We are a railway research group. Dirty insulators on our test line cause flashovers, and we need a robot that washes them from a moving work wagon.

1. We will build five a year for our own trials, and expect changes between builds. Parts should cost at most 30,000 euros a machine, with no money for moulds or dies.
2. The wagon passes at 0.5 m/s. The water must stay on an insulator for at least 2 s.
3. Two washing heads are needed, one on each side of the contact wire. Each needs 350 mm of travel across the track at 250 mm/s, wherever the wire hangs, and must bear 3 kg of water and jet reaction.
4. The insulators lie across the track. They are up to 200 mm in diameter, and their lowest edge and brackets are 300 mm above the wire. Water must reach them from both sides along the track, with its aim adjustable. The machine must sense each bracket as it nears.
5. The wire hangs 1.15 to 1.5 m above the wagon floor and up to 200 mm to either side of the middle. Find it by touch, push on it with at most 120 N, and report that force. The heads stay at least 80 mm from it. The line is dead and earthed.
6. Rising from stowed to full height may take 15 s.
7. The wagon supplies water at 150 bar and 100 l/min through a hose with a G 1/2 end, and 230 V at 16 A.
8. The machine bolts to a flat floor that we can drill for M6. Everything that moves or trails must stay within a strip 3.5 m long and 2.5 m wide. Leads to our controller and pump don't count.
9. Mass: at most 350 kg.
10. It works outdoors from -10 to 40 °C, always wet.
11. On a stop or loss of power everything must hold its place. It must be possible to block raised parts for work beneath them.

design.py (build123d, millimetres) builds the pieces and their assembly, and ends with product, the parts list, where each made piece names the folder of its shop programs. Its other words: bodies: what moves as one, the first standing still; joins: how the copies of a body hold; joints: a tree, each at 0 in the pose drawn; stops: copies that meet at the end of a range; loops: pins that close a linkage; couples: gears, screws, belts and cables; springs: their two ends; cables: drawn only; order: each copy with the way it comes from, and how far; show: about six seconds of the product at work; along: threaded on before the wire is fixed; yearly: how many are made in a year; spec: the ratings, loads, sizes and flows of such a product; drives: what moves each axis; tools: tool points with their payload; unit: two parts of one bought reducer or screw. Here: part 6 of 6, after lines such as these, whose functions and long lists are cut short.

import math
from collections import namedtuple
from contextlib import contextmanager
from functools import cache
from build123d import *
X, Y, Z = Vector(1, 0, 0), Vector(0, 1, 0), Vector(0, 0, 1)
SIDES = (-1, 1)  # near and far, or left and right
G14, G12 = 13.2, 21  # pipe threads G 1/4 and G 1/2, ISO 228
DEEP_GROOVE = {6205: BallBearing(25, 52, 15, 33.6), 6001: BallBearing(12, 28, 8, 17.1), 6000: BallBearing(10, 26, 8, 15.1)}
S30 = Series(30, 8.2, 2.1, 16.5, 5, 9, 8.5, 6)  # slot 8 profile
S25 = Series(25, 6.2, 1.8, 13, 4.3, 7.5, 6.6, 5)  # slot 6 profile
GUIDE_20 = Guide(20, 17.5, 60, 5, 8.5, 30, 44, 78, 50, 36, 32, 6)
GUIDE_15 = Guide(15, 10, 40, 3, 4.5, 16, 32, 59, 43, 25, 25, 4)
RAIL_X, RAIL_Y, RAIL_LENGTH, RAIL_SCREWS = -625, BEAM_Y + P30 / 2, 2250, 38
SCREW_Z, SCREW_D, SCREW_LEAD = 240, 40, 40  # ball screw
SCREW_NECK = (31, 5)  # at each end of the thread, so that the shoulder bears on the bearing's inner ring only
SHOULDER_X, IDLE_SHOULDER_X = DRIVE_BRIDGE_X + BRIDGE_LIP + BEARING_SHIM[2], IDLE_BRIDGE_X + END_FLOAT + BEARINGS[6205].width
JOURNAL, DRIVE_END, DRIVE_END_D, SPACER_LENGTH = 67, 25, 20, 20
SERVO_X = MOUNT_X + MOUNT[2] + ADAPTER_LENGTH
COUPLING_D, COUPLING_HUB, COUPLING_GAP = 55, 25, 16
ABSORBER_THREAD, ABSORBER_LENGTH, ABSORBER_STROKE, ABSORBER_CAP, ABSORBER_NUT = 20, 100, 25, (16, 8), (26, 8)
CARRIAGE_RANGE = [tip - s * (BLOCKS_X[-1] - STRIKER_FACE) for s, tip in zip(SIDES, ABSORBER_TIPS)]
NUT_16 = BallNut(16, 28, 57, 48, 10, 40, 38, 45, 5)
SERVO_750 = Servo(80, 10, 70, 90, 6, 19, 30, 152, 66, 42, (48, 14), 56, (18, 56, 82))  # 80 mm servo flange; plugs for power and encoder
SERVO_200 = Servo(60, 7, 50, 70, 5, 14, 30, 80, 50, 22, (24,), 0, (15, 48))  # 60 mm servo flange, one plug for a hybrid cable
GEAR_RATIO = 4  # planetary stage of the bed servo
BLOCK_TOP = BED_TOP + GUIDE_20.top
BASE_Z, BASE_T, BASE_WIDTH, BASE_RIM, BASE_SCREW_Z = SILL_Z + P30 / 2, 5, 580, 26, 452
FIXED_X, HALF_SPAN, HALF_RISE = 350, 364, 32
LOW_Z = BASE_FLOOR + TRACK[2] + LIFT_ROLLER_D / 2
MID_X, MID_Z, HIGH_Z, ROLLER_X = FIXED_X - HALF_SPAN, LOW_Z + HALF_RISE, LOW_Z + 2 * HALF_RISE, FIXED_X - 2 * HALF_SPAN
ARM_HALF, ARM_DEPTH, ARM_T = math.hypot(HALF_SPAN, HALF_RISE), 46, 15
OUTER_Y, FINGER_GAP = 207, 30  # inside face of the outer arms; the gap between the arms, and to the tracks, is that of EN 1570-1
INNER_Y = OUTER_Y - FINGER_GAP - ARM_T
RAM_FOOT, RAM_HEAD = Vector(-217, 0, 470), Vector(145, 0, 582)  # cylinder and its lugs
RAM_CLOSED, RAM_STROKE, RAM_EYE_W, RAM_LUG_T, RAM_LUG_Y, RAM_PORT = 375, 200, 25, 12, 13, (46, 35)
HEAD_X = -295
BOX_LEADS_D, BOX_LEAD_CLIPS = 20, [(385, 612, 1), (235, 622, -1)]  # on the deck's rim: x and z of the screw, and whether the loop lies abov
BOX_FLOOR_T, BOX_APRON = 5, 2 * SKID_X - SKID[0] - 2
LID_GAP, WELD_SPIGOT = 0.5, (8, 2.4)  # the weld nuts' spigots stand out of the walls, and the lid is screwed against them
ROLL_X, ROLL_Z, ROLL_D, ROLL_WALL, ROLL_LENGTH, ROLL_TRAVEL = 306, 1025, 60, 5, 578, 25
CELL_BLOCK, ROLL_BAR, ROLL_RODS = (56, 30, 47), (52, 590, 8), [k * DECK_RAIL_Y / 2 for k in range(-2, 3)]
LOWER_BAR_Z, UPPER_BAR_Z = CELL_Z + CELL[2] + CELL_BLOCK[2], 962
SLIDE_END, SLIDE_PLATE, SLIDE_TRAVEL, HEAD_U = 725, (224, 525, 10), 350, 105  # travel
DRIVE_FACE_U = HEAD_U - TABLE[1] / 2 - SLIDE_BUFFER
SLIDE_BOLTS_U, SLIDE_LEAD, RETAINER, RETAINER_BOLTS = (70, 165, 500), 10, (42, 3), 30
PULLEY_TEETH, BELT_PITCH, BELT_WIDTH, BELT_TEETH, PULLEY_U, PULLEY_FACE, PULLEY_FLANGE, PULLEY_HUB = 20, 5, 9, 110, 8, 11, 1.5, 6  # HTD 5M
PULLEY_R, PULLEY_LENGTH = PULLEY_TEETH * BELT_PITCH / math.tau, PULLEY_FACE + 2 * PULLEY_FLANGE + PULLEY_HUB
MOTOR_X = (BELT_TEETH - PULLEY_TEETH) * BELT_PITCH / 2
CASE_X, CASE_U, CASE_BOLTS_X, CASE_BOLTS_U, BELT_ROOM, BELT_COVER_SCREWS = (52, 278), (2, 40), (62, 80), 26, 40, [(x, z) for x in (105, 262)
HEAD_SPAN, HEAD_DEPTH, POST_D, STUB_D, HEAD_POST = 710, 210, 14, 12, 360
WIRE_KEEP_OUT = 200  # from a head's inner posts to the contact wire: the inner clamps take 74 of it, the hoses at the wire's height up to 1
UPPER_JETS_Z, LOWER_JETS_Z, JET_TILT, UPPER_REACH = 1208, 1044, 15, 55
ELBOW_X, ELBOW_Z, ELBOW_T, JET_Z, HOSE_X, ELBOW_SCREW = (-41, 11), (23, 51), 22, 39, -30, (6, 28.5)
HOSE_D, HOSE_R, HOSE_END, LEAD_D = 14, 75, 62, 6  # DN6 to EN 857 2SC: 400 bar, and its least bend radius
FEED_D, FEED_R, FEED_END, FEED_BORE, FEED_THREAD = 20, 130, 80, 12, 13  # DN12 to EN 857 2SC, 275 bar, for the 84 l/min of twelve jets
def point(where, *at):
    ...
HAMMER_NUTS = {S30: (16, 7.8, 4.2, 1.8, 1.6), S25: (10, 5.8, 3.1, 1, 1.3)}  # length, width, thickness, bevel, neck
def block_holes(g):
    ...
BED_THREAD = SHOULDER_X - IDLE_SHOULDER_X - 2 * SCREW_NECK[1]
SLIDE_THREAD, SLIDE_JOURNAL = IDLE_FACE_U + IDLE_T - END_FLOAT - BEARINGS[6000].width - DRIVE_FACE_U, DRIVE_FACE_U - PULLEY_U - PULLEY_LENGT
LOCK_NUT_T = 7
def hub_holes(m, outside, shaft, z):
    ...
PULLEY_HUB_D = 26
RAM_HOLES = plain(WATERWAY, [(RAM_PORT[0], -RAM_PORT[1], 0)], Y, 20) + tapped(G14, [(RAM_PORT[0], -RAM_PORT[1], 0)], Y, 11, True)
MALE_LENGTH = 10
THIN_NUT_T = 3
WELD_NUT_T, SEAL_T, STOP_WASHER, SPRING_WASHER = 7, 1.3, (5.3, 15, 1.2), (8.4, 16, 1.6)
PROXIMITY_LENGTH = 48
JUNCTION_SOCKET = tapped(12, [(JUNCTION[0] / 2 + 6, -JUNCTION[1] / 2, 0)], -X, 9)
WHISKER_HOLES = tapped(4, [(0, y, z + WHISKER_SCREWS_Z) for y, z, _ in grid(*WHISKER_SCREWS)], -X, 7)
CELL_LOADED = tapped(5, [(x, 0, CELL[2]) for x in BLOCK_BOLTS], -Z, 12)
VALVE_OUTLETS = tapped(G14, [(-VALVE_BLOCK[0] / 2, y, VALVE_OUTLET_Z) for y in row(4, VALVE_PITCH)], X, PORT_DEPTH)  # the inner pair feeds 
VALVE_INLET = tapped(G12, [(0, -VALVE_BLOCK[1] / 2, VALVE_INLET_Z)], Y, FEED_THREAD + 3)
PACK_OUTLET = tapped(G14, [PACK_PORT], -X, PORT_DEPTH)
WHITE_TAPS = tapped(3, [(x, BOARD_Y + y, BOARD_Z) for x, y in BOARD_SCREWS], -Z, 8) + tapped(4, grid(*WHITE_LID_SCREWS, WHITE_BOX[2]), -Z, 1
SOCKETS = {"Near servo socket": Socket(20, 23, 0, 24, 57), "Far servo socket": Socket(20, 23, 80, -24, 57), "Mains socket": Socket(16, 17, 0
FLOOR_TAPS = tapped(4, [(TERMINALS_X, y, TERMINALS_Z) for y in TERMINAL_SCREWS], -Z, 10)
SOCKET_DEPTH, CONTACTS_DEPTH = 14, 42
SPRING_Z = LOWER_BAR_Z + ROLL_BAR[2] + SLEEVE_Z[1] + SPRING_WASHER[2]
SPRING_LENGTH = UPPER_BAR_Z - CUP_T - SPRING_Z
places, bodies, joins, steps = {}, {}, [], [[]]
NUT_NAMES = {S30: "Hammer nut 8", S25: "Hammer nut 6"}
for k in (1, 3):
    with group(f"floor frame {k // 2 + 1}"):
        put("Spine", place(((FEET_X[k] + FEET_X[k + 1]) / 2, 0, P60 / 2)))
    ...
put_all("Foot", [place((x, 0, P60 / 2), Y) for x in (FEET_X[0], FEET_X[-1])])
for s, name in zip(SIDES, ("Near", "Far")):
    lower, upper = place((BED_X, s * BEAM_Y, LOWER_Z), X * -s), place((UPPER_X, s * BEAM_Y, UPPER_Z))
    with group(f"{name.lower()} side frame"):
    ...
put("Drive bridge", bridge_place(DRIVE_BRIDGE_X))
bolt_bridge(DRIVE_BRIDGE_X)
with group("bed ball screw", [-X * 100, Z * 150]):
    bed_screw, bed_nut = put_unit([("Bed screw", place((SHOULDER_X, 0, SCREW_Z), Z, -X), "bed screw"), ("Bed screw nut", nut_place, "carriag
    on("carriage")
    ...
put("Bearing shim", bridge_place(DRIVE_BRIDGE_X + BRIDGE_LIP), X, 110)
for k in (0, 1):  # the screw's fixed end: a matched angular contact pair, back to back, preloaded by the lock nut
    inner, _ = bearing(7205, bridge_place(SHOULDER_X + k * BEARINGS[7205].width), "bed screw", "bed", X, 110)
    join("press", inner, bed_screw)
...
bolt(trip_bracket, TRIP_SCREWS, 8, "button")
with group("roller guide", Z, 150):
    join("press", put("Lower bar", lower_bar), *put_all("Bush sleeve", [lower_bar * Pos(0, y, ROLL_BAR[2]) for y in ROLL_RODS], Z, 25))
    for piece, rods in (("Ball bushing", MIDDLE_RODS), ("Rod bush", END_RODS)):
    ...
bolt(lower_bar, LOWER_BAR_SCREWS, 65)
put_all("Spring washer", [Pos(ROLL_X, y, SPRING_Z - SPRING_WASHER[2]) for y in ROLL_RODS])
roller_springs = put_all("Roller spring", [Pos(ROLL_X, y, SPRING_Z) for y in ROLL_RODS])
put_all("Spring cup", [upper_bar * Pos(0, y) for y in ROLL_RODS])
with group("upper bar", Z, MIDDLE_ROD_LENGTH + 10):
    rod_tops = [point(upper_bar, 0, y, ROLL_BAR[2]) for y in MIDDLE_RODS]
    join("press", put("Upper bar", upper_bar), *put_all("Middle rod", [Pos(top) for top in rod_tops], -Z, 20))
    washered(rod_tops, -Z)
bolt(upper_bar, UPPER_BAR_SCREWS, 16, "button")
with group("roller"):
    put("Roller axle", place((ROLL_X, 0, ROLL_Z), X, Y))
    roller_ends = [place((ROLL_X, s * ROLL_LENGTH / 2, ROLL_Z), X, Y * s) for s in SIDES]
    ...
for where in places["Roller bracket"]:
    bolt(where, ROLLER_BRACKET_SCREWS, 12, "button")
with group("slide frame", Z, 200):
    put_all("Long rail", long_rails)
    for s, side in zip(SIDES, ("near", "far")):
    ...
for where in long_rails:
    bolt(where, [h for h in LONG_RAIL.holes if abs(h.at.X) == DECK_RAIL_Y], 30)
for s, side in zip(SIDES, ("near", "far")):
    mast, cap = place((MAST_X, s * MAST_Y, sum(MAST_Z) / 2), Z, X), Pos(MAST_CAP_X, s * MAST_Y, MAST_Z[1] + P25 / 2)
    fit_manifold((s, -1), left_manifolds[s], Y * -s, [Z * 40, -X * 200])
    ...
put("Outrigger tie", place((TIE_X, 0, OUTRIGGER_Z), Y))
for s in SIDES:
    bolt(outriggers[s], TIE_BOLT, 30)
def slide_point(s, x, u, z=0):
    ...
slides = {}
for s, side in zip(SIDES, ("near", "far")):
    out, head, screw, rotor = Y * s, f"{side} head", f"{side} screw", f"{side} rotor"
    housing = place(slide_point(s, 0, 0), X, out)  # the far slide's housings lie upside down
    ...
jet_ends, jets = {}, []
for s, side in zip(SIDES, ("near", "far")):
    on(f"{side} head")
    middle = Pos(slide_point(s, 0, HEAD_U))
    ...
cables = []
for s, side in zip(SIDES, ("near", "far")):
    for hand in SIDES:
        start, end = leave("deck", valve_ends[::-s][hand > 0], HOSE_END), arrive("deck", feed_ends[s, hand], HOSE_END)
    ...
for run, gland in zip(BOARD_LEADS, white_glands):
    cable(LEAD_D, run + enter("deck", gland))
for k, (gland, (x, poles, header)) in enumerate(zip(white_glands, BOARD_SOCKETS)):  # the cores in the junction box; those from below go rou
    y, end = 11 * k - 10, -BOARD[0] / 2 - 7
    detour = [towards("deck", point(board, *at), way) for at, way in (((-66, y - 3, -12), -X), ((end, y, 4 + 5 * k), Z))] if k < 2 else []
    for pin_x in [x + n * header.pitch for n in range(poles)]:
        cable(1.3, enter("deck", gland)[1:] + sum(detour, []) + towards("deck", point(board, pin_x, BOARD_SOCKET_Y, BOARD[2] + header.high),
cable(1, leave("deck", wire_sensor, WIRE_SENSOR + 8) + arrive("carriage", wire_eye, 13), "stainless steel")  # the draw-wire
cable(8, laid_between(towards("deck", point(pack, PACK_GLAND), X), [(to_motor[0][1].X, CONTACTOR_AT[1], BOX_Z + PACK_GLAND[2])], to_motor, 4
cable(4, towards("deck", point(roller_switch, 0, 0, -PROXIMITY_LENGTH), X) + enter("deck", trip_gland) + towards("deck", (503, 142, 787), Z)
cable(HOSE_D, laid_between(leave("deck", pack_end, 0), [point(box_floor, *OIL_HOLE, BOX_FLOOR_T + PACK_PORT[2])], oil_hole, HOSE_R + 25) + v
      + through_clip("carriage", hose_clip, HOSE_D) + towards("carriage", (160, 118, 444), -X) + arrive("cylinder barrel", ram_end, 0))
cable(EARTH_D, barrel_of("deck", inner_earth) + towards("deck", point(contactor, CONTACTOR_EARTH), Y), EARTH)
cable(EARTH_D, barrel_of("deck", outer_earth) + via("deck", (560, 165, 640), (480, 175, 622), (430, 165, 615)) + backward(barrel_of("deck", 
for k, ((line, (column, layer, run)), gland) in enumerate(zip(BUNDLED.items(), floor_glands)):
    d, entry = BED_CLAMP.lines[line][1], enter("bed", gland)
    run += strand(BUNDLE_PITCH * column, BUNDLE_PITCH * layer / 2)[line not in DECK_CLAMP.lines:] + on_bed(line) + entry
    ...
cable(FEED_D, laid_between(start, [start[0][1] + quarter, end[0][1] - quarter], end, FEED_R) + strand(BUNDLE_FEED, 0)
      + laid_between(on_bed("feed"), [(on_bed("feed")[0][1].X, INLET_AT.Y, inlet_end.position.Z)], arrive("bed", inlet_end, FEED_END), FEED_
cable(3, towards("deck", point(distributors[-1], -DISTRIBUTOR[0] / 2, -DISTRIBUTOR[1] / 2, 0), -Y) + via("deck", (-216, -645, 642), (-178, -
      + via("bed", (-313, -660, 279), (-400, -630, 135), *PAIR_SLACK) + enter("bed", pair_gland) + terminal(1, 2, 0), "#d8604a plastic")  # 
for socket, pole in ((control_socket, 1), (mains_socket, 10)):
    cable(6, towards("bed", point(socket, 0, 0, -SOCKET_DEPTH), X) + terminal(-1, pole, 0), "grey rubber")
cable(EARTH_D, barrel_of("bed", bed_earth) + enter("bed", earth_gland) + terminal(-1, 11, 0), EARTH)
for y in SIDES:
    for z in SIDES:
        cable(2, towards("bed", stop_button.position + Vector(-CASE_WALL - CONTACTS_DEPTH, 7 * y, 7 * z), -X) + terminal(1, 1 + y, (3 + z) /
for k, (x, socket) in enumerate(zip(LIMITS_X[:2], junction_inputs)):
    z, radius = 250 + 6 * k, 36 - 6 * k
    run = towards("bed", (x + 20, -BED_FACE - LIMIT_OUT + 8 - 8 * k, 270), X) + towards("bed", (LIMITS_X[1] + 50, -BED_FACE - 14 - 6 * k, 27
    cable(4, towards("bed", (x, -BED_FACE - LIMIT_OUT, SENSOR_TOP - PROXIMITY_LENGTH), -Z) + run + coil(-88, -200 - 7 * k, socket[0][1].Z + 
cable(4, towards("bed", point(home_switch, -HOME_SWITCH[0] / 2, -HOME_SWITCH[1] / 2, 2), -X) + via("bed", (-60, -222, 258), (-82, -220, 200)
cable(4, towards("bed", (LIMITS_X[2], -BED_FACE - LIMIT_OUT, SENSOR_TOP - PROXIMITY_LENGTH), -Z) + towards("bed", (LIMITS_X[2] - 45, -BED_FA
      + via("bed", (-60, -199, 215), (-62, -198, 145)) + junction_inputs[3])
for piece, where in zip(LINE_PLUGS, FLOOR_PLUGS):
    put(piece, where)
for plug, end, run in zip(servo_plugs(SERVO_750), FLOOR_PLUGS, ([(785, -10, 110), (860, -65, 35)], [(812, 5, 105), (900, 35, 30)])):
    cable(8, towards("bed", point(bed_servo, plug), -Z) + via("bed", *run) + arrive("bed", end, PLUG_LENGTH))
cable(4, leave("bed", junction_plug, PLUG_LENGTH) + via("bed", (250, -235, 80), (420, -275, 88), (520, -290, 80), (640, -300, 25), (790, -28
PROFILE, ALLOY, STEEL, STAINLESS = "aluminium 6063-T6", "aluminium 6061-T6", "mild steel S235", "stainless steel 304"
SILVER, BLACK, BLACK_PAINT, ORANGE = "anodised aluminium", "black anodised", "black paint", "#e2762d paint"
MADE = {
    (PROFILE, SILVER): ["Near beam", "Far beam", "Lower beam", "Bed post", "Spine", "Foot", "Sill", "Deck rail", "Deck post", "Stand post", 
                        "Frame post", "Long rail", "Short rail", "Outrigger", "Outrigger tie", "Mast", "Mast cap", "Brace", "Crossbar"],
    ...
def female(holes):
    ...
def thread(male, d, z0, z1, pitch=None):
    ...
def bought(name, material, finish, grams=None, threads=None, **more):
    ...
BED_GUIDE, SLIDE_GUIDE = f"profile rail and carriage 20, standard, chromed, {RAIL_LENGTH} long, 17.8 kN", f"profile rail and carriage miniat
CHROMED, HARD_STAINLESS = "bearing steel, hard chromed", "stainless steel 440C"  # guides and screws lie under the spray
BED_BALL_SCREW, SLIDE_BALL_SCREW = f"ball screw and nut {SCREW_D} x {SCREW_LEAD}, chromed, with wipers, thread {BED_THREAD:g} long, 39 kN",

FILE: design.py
BED_SERVO = f"AC servo motor 230 V 750 W, 2.4 N m, 3000 rpm, with planetary gearbox {GEAR_RATIO}:1, 24 V brake, 17-bit encoder, shaft seal, IP65"
ABSORBER = f"hydraulic shock absorber M20 x 1.5, stroke {ABSORBER_STROKE}, 80 J, self-compensating, with stop face, stainless"
SLIDE_SERVO = "AC servo motor 230 V 200 W, 0.64 N m, 3000 rpm, 24 V brake, 17-bit encoder, one hybrid plug, IP65"
COUPLING, CYLINDER = "jaw coupling 55 x 66, bores 20 and 19, 60 N m", "hydraulic cylinder 40/25 x 200, eye ends for 20 mm pins, 180 bar, with hose-burst valve"
NOZZLE, WHISKER = "rotary jet nozzle 025, G 1/4 with sealing ring, 250 bar", "whisker limit switch 24 V in a case, IP67"
JUNCTION_BOX, CONNECTION_BOX = "flanged PC enclosure 186 x 66 x 80, IP66, drilled", "PC enclosure 180 x 110 x 100 with latched lid, IP66, drilled"
STOP_BUTTON = "low emergency stop mushroom for a 22 mm hole, latching, with fixing ring and block of 2 NC contacts, IP65"
GAS_MALE = thread(True, G14, 0, -MALE_LENGTH)
BOUGHT = {
    "Corner bracket": bought("die-cast corner bracket 28 x 58 x 58 for slot 8 profile", "aluminium A380", "aluminium"),
    "Small corner bracket": bought("die-cast corner bracket 20 x 25 x 25 for slot 6 profile", "aluminium A380", "aluminium"),
    **{f"{NUT_NAMES[series]} M{m}": bought(f"hammer nut for profile {series.cell}, slot {int(series.mouth)}, M{m}, steel", "mild steel", "zinc steel", None, thread(False, m, HAMMER_NUTS[series][4], -HAMMER_NUTS[series][2]))
       for series, m in ((S30, 6), (S30, 5), (S25, 5))},
    "Bed rail": bought(BED_GUIDE, CHROMED, "ground steel", 4970),
    "Bed rail block": bought(BED_GUIDE, CHROMED, "ground steel", 300, female(block_holes(GUIDE_20))),
    "Slide rail": bought(SLIDE_GUIDE, HARD_STAINLESS, "ground steel", 465),
    "Slide rail block": bought(SLIDE_GUIDE, HARD_STAINLESS, "ground steel", 92, female(block_holes(GUIDE_15))),
    "Absorber body": bought(ABSORBER, STAINLESS, "blackened steel", 190, thread(True, ABSORBER_THREAD, -1, 1 - ABSORBER_LENGTH)),
    "Absorber rod": bought(ABSORBER, STAINLESS, "stainless steel", 20),
    "Absorber nut": bought("hex lock nut M20 x 1.5, 26 x 8", STAINLESS, "stainless steel", None, thread(False, ABSORBER_THREAD, 0, ABSORBER_NUT[1])),
    "Slide buffer": bought("rubber buffer 20 x 20, one stud M6", "rubber NR", "black rubber", 13, thread(True, 6, 0, -12)),
    "Bed screw": bought(BED_BALL_SCREW, CHROMED, "bright steel", 20000, thread(True, SCREW_D, SCREW_NECK[1], SCREW_NECK[1] + BED_THREAD, SCREW_LEAD) + thread(True, 25, -JOURNAL, -48, 1.5)),
    "Bed screw nut": bought(BED_BALL_SCREW, CHROMED, "grey steel", 2314, thread(False, SCREW_D, -16, 70, SCREW_LEAD)),
    "Slide screw": bought(SLIDE_BALL_SCREW, HARD_STAINLESS, "bright steel", 700, thread(True, NUT_16.screw, 0, SLIDE_THREAD, SLIDE_LEAD) + thread(True, 12, -SLIDE_JOURNAL, -16, 1)),
    "Slide screw nut": bought(SLIDE_BALL_SCREW, HARD_STAINLESS, "grey steel", 230, thread(False, NUT_16.screw, -9, 46, SLIDE_LEAD)),
    "Bed lock nut": bought("bearing lock nut KM5, M25 x 1.5", STAINLESS, "stainless steel", None, thread(False, 25, 0, LOCK_NUT_T, 1.5)),
    "Slide lock nut": bought(f"self-locking slotted shaft nut M12 x 1, 22 x {LOCK_NUT_T}", STAINLESS, "stainless steel", None, thread(False, 12, 0, LOCK_NUT_T, 1)),
    **{f"Bearing {number} {part} ring": {"bought": f"BEARING {number}"} for number in DEEP_GROOVE for part in ("inner", "outer")},  # stainless, with rubber seals on both sides
    **{f"Bearing 7205 {part} ring": bought("angular contact bearing 7205, 25 x 52 x 15, 40 deg, stainless, sealed, for pairing", HARD_STAINLESS, "ground steel", grams) for part, grams in (("inner", 46), ("outer", 84))},
    "Bearing shim": bought("shim ring 42 x 52 x 0.5, stainless, DIN 988", STAINLESS, "stainless steel"),
    "Bed servo case": bought(BED_SERVO, "aluminium", "black paint", 3300),
    "Bed servo rotor": bought(BED_SERVO, "steel", "bright steel", 800),
    "Bed servo output": bought(BED_SERVO, "steel", "bright steel", 490),
    "Slide servo case": bought(SLIDE_SERVO, "aluminium", "black paint", 950),
    "Slide servo rotor": bought(SLIDE_SERVO, "steel", "bright steel", 300),
    "Coupling screw hub": bought(COUPLING, "aluminium", "aluminium", None, female(hub_holes(6, COUPLING_D, DRIVE_END_D, COUPLING_HUB / 2))),
    "Coupling motor hub": bought(COUPLING, "aluminium", "aluminium", None, female(hub_holes(6, COUPLING_D, SERVO_750.shaft, COUPLING_HUB / 2))),
    "Coupling spider": bought(COUPLING, "TPU", "red plastic"),
    **{f"{name} pulley": bought(f"timing pulley HTD 5M, 20 teeth, 9 mm belt, one flange, bore {d}", "aluminium 6061", "aluminium", None, female(hub_holes(4, PULLEY_HUB_D, d, PULLEY_LENGTH - PULLEY_HUB / 2)))
       for name, d in (("Screw", 10), ("Motor", SERVO_200.shaft))},
    "Belt": bought("timing belt round-tooth 5 mm, 9 wide, endless, 550 long, 110 teeth", "rubber", "black rubber", 17, flexible=True),
    "Cylinder barrel": bought(CYLINDER, "steel", "black paint", 2583, female(RAM_HOLES)),
    "Cylinder rod": bought(CYLINDER, "steel, hard chromed", "chrome", 1660),
    "Pivot bush": bought("flanged composite bush 20 x 23 x 16.5, flange 30", "steel", "bronze"),
    "Shim ring": bought("shim ring 20 x 28 x 2, stainless, DIN 988", STAINLESS, "stainless steel"),
    "Ball bushing": bought("self-aligning linear ball bushing 8 x 16 x 25, stainless, sealed, 0.5 degrees, 310 N", HARD_STAINLESS, "stainless steel", 12),
    "Dowel pin": {"bought": "ISO2338 5x12", "finish": "stainless steel"},
    "Spring washer": {"bought": "ISO7089 M8", "finish": "stainless steel"},
    "Stop washer": bought("large washer ISO 7093 M5", STAINLESS, "stainless steel"),
    "Sealing washer": bought("bonded seal M6, 6.7 x 11 x 1.3", STAINLESS, "stainless steel"),
    "Weld nut": bought("closed-end weld nut M4, with spigot for 2.5 mm sheet", "mild steel", ORANGE, None, thread(False, 4, -WELD_SPIGOT[1], WELD_NUT_T - 1)),
    "Earth lug": bought("ring terminal M5 with serrated earth washer, 4 mm2", "copper", "nickel"),
    "Lead clip": bought(f"rubber-lined P-clip for {LEAD_D} mm, M5", STAINLESS, "black rubber"),
    "Hose clip": bought(f"rubber-lined P-clip for {HOSE_D} mm, M5", STAINLESS, "black rubber"),
    "Bundle clip": bought(f"rubber-lined P-clip for {BOX_LEADS_D} mm, M5", STAINLESS, "black rubber"),
    "Circlip": bought("shaft circlip DIN 471 20 x 1.2, groove 19 x 1.3", "spring steel", "blackened spring steel", 1.3, flexible=True),
    "Power pack": bought("hydraulic power pack 230 V 750 W, 1.5 l/min, 100 bar, with tank, relief valve, check valve, 24 V lowering valve, pressure-compensated lowering flow regulator 1.5 l/min and thermal cut-out, IP55", "aluminium", "grey paint", 13000, female(PACK_OUTLET)),
    "Contactor": bought("enclosed motor starter 9 A, 24 V 0.1 A coil, with overload relay, terminals and glands, IP65", "PC V0", "grey plastic", 600),
    "Drain plug": bought("breather drain M12 x 1.5, IP66", STAINLESS, "stainless steel", None, thread(True, 12, 0, -BOX_FLOOR_T)),
    "Grommet": bought("rubber grommet for a 24 mm hole in 5 mm plate, 14 mm bore", "rubber EPDM", "black rubber", flexible=True),
    "Hose end": bought("hose end DN6 with crimped ferrule, swivel nut, G 1/4 adapter and bonded seal, 400 bar", STAINLESS, "stainless steel", 60, GAS_MALE),
    "Hose elbow": bought("90 degree hose end DN6 with crimped ferrule, swivel nut, G 1/4 adapter and bonded seal, 400 bar", STAINLESS, "stainless steel", 85, GAS_MALE),
    "Feed end": bought("hose end DN12 with crimped ferrule, swivel nut, G 1/2 adapter and bonded seal, 275 bar", STAINLESS, "stainless steel", 190, thread(True, G12, 0, -FEED_THREAD)),
    "Port plug": bought("screw plug G 1/4 with seal", STAINLESS, "stainless steel", None, GAS_MALE),
    "Valve block": bought("water valve block, two slow-closing 2/2 solenoid valves 24 V 10 W, shut without current, 45 l/min each, relief valve 170 bar 90 l/min, 200 bar, IP65", STAINLESS, "stainless steel", 2900, female(VALVE_OUTLETS + VALVE_INLET)),
    "Nozzle inlet": bought(NOZZLE, "brass", "brass", None, GAS_MALE),
    "Nozzle housing": bought(NOZZLE, "brass", "brass"),
    "Nozzle swirler": bought(NOZZLE, "PA6-GF30", "brown plastic"),
    "Nozzle rotor": bought(NOZZLE, "acetal (POM)", "dark grey plastic"),
    "Nozzle cover": bought(NOZZLE, "PP", "black plastic"),
    "Gland M12": bought("cable gland M12 x 1.5, IP68", "PA6", "black plastic", None, thread(True, 12, 0, -8)),
    "Gland M16": bought("brass cable gland M16 x 1.5, IP68", "brass", "nickel", None, thread(True, 16, 0, -8)),
    **{f"Gland nut M{m}": bought(f"hex lock nut M{m} x 1.5", "brass", "nickel", None, thread(False, m, 0, THIN_NUT_T)) for m in (12, 16, 20, 25)},
    "Limit sensor": bought("inductive sensor M12 x 1, range 4 mm, 24 V, IP67", "brass", "nickel", 25, thread(True, 12, -1, 1 - PROXIMITY_LENGTH, 1)),
    "Roller switch": bought("inductive sensor M12 x 1, range 4 mm, 24 V, normally closed, 0.3 A, IP67", "brass", "nickel", 25, thread(True, 12, -1, 1 - PROXIMITY_LENGTH, 1)),
    "Sensor nut": bought("hex lock nut M12 x 1", "brass", "nickel", None, thread(False, 12, 0, THIN_NUT_T, 1)),
    "Home switch": bought("inductive block sensor, range 10 mm, 24 V, IP67", "PBT-GF30", "#d8d4c4 plastic", 130),
    "Slide sensor": bought("flat inductive sensor 8 x 20 x 32, flush, range 8 mm, 24 V, IP67", "PBT-GF30", "light grey plastic", 20),
    "Bed junction": bought("sensor junction, 4 inputs, 24 V, with keyed socket, IP67", "zinc", "grey paint", 180, female(JUNCTION_SOCKET)),
    "Cable plug": bought("keyed circular plug, IP67", "PA6", "black plastic", 30, thread(True, 12, 0, -7)),
    "Power plug": bought("M23 servo power plug, 5 poles and earth, 630 V, 28 A, IP67", "PA6", "black plastic", 60),
    "Encoder plug": bought("M17 encoder plug, 9 poles, screened, 60 V, IP67", "PA6", "black plastic", 35),
    "Sensor plug": bought("circular cable plug M12 A, 8 pins, straight, 30 V, 2 A, IP67", "PA6", "black plastic", 20),
    "Distributor": bought("sensor distributor, 4 inputs, 24 V, IP67", "PBT-GF30", "#e4e2dc plastic", 140),
    "Whisker box": bought(WHISKER, "PC", "#d8d4c8 plastic", 260, female(WHISKER_HOLES)),
    "Whisker rod": bought(WHISKER, "stainless spring steel 301", "grey steel", 25),
    "Load cell": bought("single-point load cell 20 kg, 130 x 30 x 30, with 24 V amplifier, IP67", "aluminium", "aluminium", 280, female(CELL_LOADED)),
    "Wire sensor": bought("draw-wire encoder 1 m, 24 V, IP65", "aluminium", "black plastic", 250),
    "Wire eye": bought("eye stud M4 for a draw-wire", STAINLESS, "stainless steel", None, thread(True, 4, 0, -BASE_T)),
    "Cable tie": bought("cable tie 4.8 x 200", "PA6", "black plastic", flexible=True),
    "Junction box": bought(JUNCTION_BOX, "PC", "#efede6 plastic", None, female(WHITE_TAPS)),
    "Junction box lid": bought(JUNCTION_BOX, "PC", "#efede6 plastic"),
    "Connection box": bought(CONNECTION_BOX, "PC", "#e9e5dc plastic", None, female(FLOOR_TAPS)),
    "Connection box lid": bought(CONNECTION_BOX, "PC", "#e9e5dc plastic"),
    "Connection box latch": bought(CONNECTION_BOX, STAINLESS, "stainless steel"),
    "Terminal row": bought("terminal block, three tiers of 12 poles with earth, 20 A", "PA6 V0", "grey plastic", 190),
    **{piece: bought(f"{name}, panel thread M{SOCKETS[piece].thread}, IP67", "brass", "nickel", grams, thread(True, SOCKETS[piece].thread, 0, -SOCKET_DEPTH)) for piece, name, grams in (
        ("Near servo socket", "M23 hybrid servo socket, 4 power and 4 signal poles, screened, 630 V, 14 A, coding 1", 50),
        ("Far servo socket", "M23 hybrid servo socket, 4 power and 4 signal poles, screened, 630 V, 14 A, coding 2", 50),
        ("Mains socket", "M17 power inlet, 2 poles and leading earth, 250 V, 16 A", 30),
        ("Control socket", "M27 signal socket, 21 poles, 60 V, 7 A", 70))},
    "Stop button": bought(STOP_BUTTON, "PA6", "red plastic", 30, thread(True, 22, 0, -12, 1.5)),
    "Stop button contacts": bought(STOP_BUTTON, "PA6", "black plastic", 30, thread(False, 22, 0, -10, 1.5)),
}
STANDARDS = {"Cap screw": "ISO4762", "Button screw": "ISO7380", "Countersunk screw": "ISO10642", "Set screw": "ISO4026"}
SCREWS = {name: {"bought": f"{STANDARDS[kind]} {size}", "finish": "stainless steel"} for name in places for kind, _, size in [name.rpartition(" ")] if kind in STANDARDS}


def hinge(name, on, moves, at, axis, **more):
    return {"name": name, "type": "hinge", "on": on, "moves": moves, "at": list(at), "axis": list(axis), **more}


def slide(name, on, moves, at, axis, limits):
    return {"name": name, "type": "slide", "on": on, "moves": moves, "at": list(at), "axis": list(axis), "range": list(limits)}


LIFT_RANGE = round(RAM_STROKE - RAM_OUT, 1)  # of the piston, from the rest posts to the cylinder's end; the deck rises about 540
ROLLER_PINS = {"lower": ("outer arms", LOW_Z, OUTER_Y + FINGER_GAP + 1.5 * ARM_T), "upper": ("inner arms", HIGH_Z, INNER_Y - FINGER_GAP - ARM_T / 2)}
NAMED_SIDES = list(zip(SIDES, ("near", "far")))
SHOW_WIRE_Y = -50


def head_limit(side, wire_y):
    """How far the controller lets a head run in, with the contact wire at that place along the roller."""
    return min(SLIDE_TRAVEL, SLIDE_END - HEAD_U - HEAD_DEPTH / 2 - WIRE_KEEP_OUT - side * wire_y)


product = {
    "name": "Overhead-line insulator washing robot",
    "yearly": 5,
    "pieces": {**{name: {"folder": name.lower().replace(" ", "_"), "material": material, "finish": finish} for (material, finish), names in MADE.items() for name in names}, **BOUGHT, **SCREWS},
    "bodies": bodies,
    "joins": joins,

    # Scissors, bed screw and heads run in the open, so the machine works only inside a guarded area, and the prop pins block the raised deck before work under it.
    # The two load cells also give the wire's place along the roller. The heads stay at home until the roller has found the wire, and then keep within head_limit.
    "joints": [
        slide("carriage", "bed", "carriage", (0, -RAIL_Y, BLOCK_TOP), X, CARRIAGE_RANGE),
        hinge("bed screw", "bed", "bed screw", (SHOULDER_X, 0, SCREW_Z), X),
        hinge("bed rotor", "bed", "bed rotor", (SERVO_X + SERVO_750.gear, 0, SCREW_Z), X),
        hinge("base pivot", "carriage", "inner arms", (FIXED_X, 0, LOW_Z), Y),
        hinge("middle pivot", "inner arms", "outer arms", (MID_X, 0, MID_Z), Y),
        hinge("deck pivot", "outer arms", "deck", (FIXED_X, 0, HIGH_Z), Y),
        hinge("cylinder pivot", "carriage", "cylinder barrel", RAM_FOOT, Y),
        slide("lift", "cylinder barrel", "cylinder rod", RAM_HEAD, RAM_WAY, (0, LIFT_RANGE)),
        *[hinge(f"{side} {level} roller", body, f"{side} {level} roller", (ROLLER_X, s * y, z), Y) for s, side in NAMED_SIDES for level, (body, z, y) in ROLLER_PINS.items()],
        *[joint for s, side in NAMED_SIDES for joint in (
            slide(f"{side} head", "deck", f"{side} head", slide_point(s, 0, HEAD_U), Y * -s, (0, SLIDE_TRAVEL)),
            hinge(f"{side} screw", "deck", f"{side} screw", slide_point(s, 0, DRIVE_FACE_U), Y * -s),
            hinge(f"{side} rotor", "deck", f"{side} rotor", slide_point(s, MOTOR_X, CASE_U[1]), Y * -s))],
        slide("roller lift", "deck", "roller carrier", (ROLL_X, 0, LOWER_BAR_Z), Z, (-ROLL_TRAVEL, 0)),
        hinge("roller", "roller carrier", "roller", (ROLL_X, 0, ROLL_Z), Y),
    ],
    "loops": [
        {"between": ["cylinder rod", "inner arms"], "at": list(RAM_HEAD), "axis": list(Y)},
        {"between": ["carriage", "near lower roller"], "type": "slot", "at": [ROLLER_X, -ROLLER_PINS["lower"][2], LOW_Z], "axis": list(Y), "along": list(X)},
        {"between": ["deck", "near upper roller"], "type": "slot", "at": [ROLLER_X, -ROLLER_PINS["upper"][2], HIGH_Z], "axis": list(Y), "along": list(X)},
    ],
    "couples": [
        {"follows": "bed screw", "drive": "carriage", "ratio": -360 / SCREW_LEAD, "between": [bed_screw, bed_nut], "unit": True},
        {"follows": "bed rotor", "drive": "bed screw", "ratio": GEAR_RATIO, "between": [bed_motor[1], bed_output], "unit": True},
        *[couple for s, side in NAMED_SIDES for couple in (
            {"follows": f"{side} screw", "drive": f"{side} head", "ratio": -360 / SLIDE_LEAD, "between": [slides[s]["screw"], slides[s]["nut"]], "unit": True},
            {"follows": f"{side} rotor", "drive": f"{side} screw", "between": slides[s]["pulleys"], "belt": slides[s]["belt"]})],
    ],
    "stops": [
        {"joint": "carriage", "at": CARRIAGE_RANGE[0], "between": ["Striker-1", "Absorber rod-1"]},
        {"joint": "carriage", "at": CARRIAGE_RANGE[1], "between": ["Striker-3", "Absorber rod-3"]},
        {"joint": "lift", "at": 0, "between": ["Deck side-1", "Rest post-1"]},
        {"joint": "lift", "at": LIFT_RANGE, "between": cylinder},
        *[{"joint": f"{side} head", "at": at, "between": [f"Slide table-{k + 1}", slides[s]["buffers"][n]]} for k, (s, side) in enumerate(NAMED_SIDES) for at, n in ((0, 0), (SLIDE_TRAVEL, 2))],
        {"joint": "roller lift", "at": 0, "between": [stop_washers[0], "Bush sleeve-1"]},
        {"joint": "roller lift", "at": -ROLL_TRAVEL, "between": [stop_screws[0], "Cell block-1"]},
    ],
    "springs": [{"copy": name, "from": ["deck", [ROLL_X, y, SPRING_Z]], "to": ["roller carrier", [ROLL_X, y, SPRING_Z + SPRING_LENGTH]]} for name, y in zip(roller_springs, ROLL_RODS)],
    "drives": [
        {"joint": "carriage", "by": bed_motor, "rated": 1200, "peak": 1500, "speed": 500, "brake": True},  # the peak is the drive's torque limit, 2.8 N m at the motor
        {"joint": "lift", "by": cylinder, "rated": 10000, "peak": 12500, "speed": 19, "brake": True},
        *[{"joint": f"{side} head", "by": slides[s]["motor"], "rated": 340, "peak": 1000, "speed": 250, "brake": True} for s, side in NAMED_SIDES],
    ],
    "tools": [{"on": f"Crossbar-{k + 1}", "at": [HEAD_X, s * (SLIDE_END - HEAD_U), (UPPER_JETS_Z + LOWER_JETS_Z) / 2 + JET_Z], "payload_kg": 3} for k, s in enumerate(SIDES)],
    "cables": cables,
    "order": steps[0],
    "show": [
        {"move": {"lift": LIFT_RANGE, "roller lift": -15}, "seconds": 1.5},
        {"move": {f"{side} head": head_limit(s, SHOW_WIRE_Y) for s, side in NAMED_SIDES}, "seconds": 1.4},
        {"move": {"carriage": -1100, "roller": 1440, "near head": 60, "far head": 60}, "seconds": 2},
        {"move": {"lift": 0, "near head": 0, "far head": 0, "roller lift": 0}, "seconds": 1.2},
        {"move": {"carriage": 0}, "seconds": 1.3},
    ],
    "spec": {
        "grams": 290000,
        "volts": 230,
        "flows": [{"of": "water", "bar": 150, "in": list(point(jet_ends[-1, -1][1], 0, 0, 20)), "out": list(point(jets[0], 0, 0, 72)), "bore": 1}],
    },
}
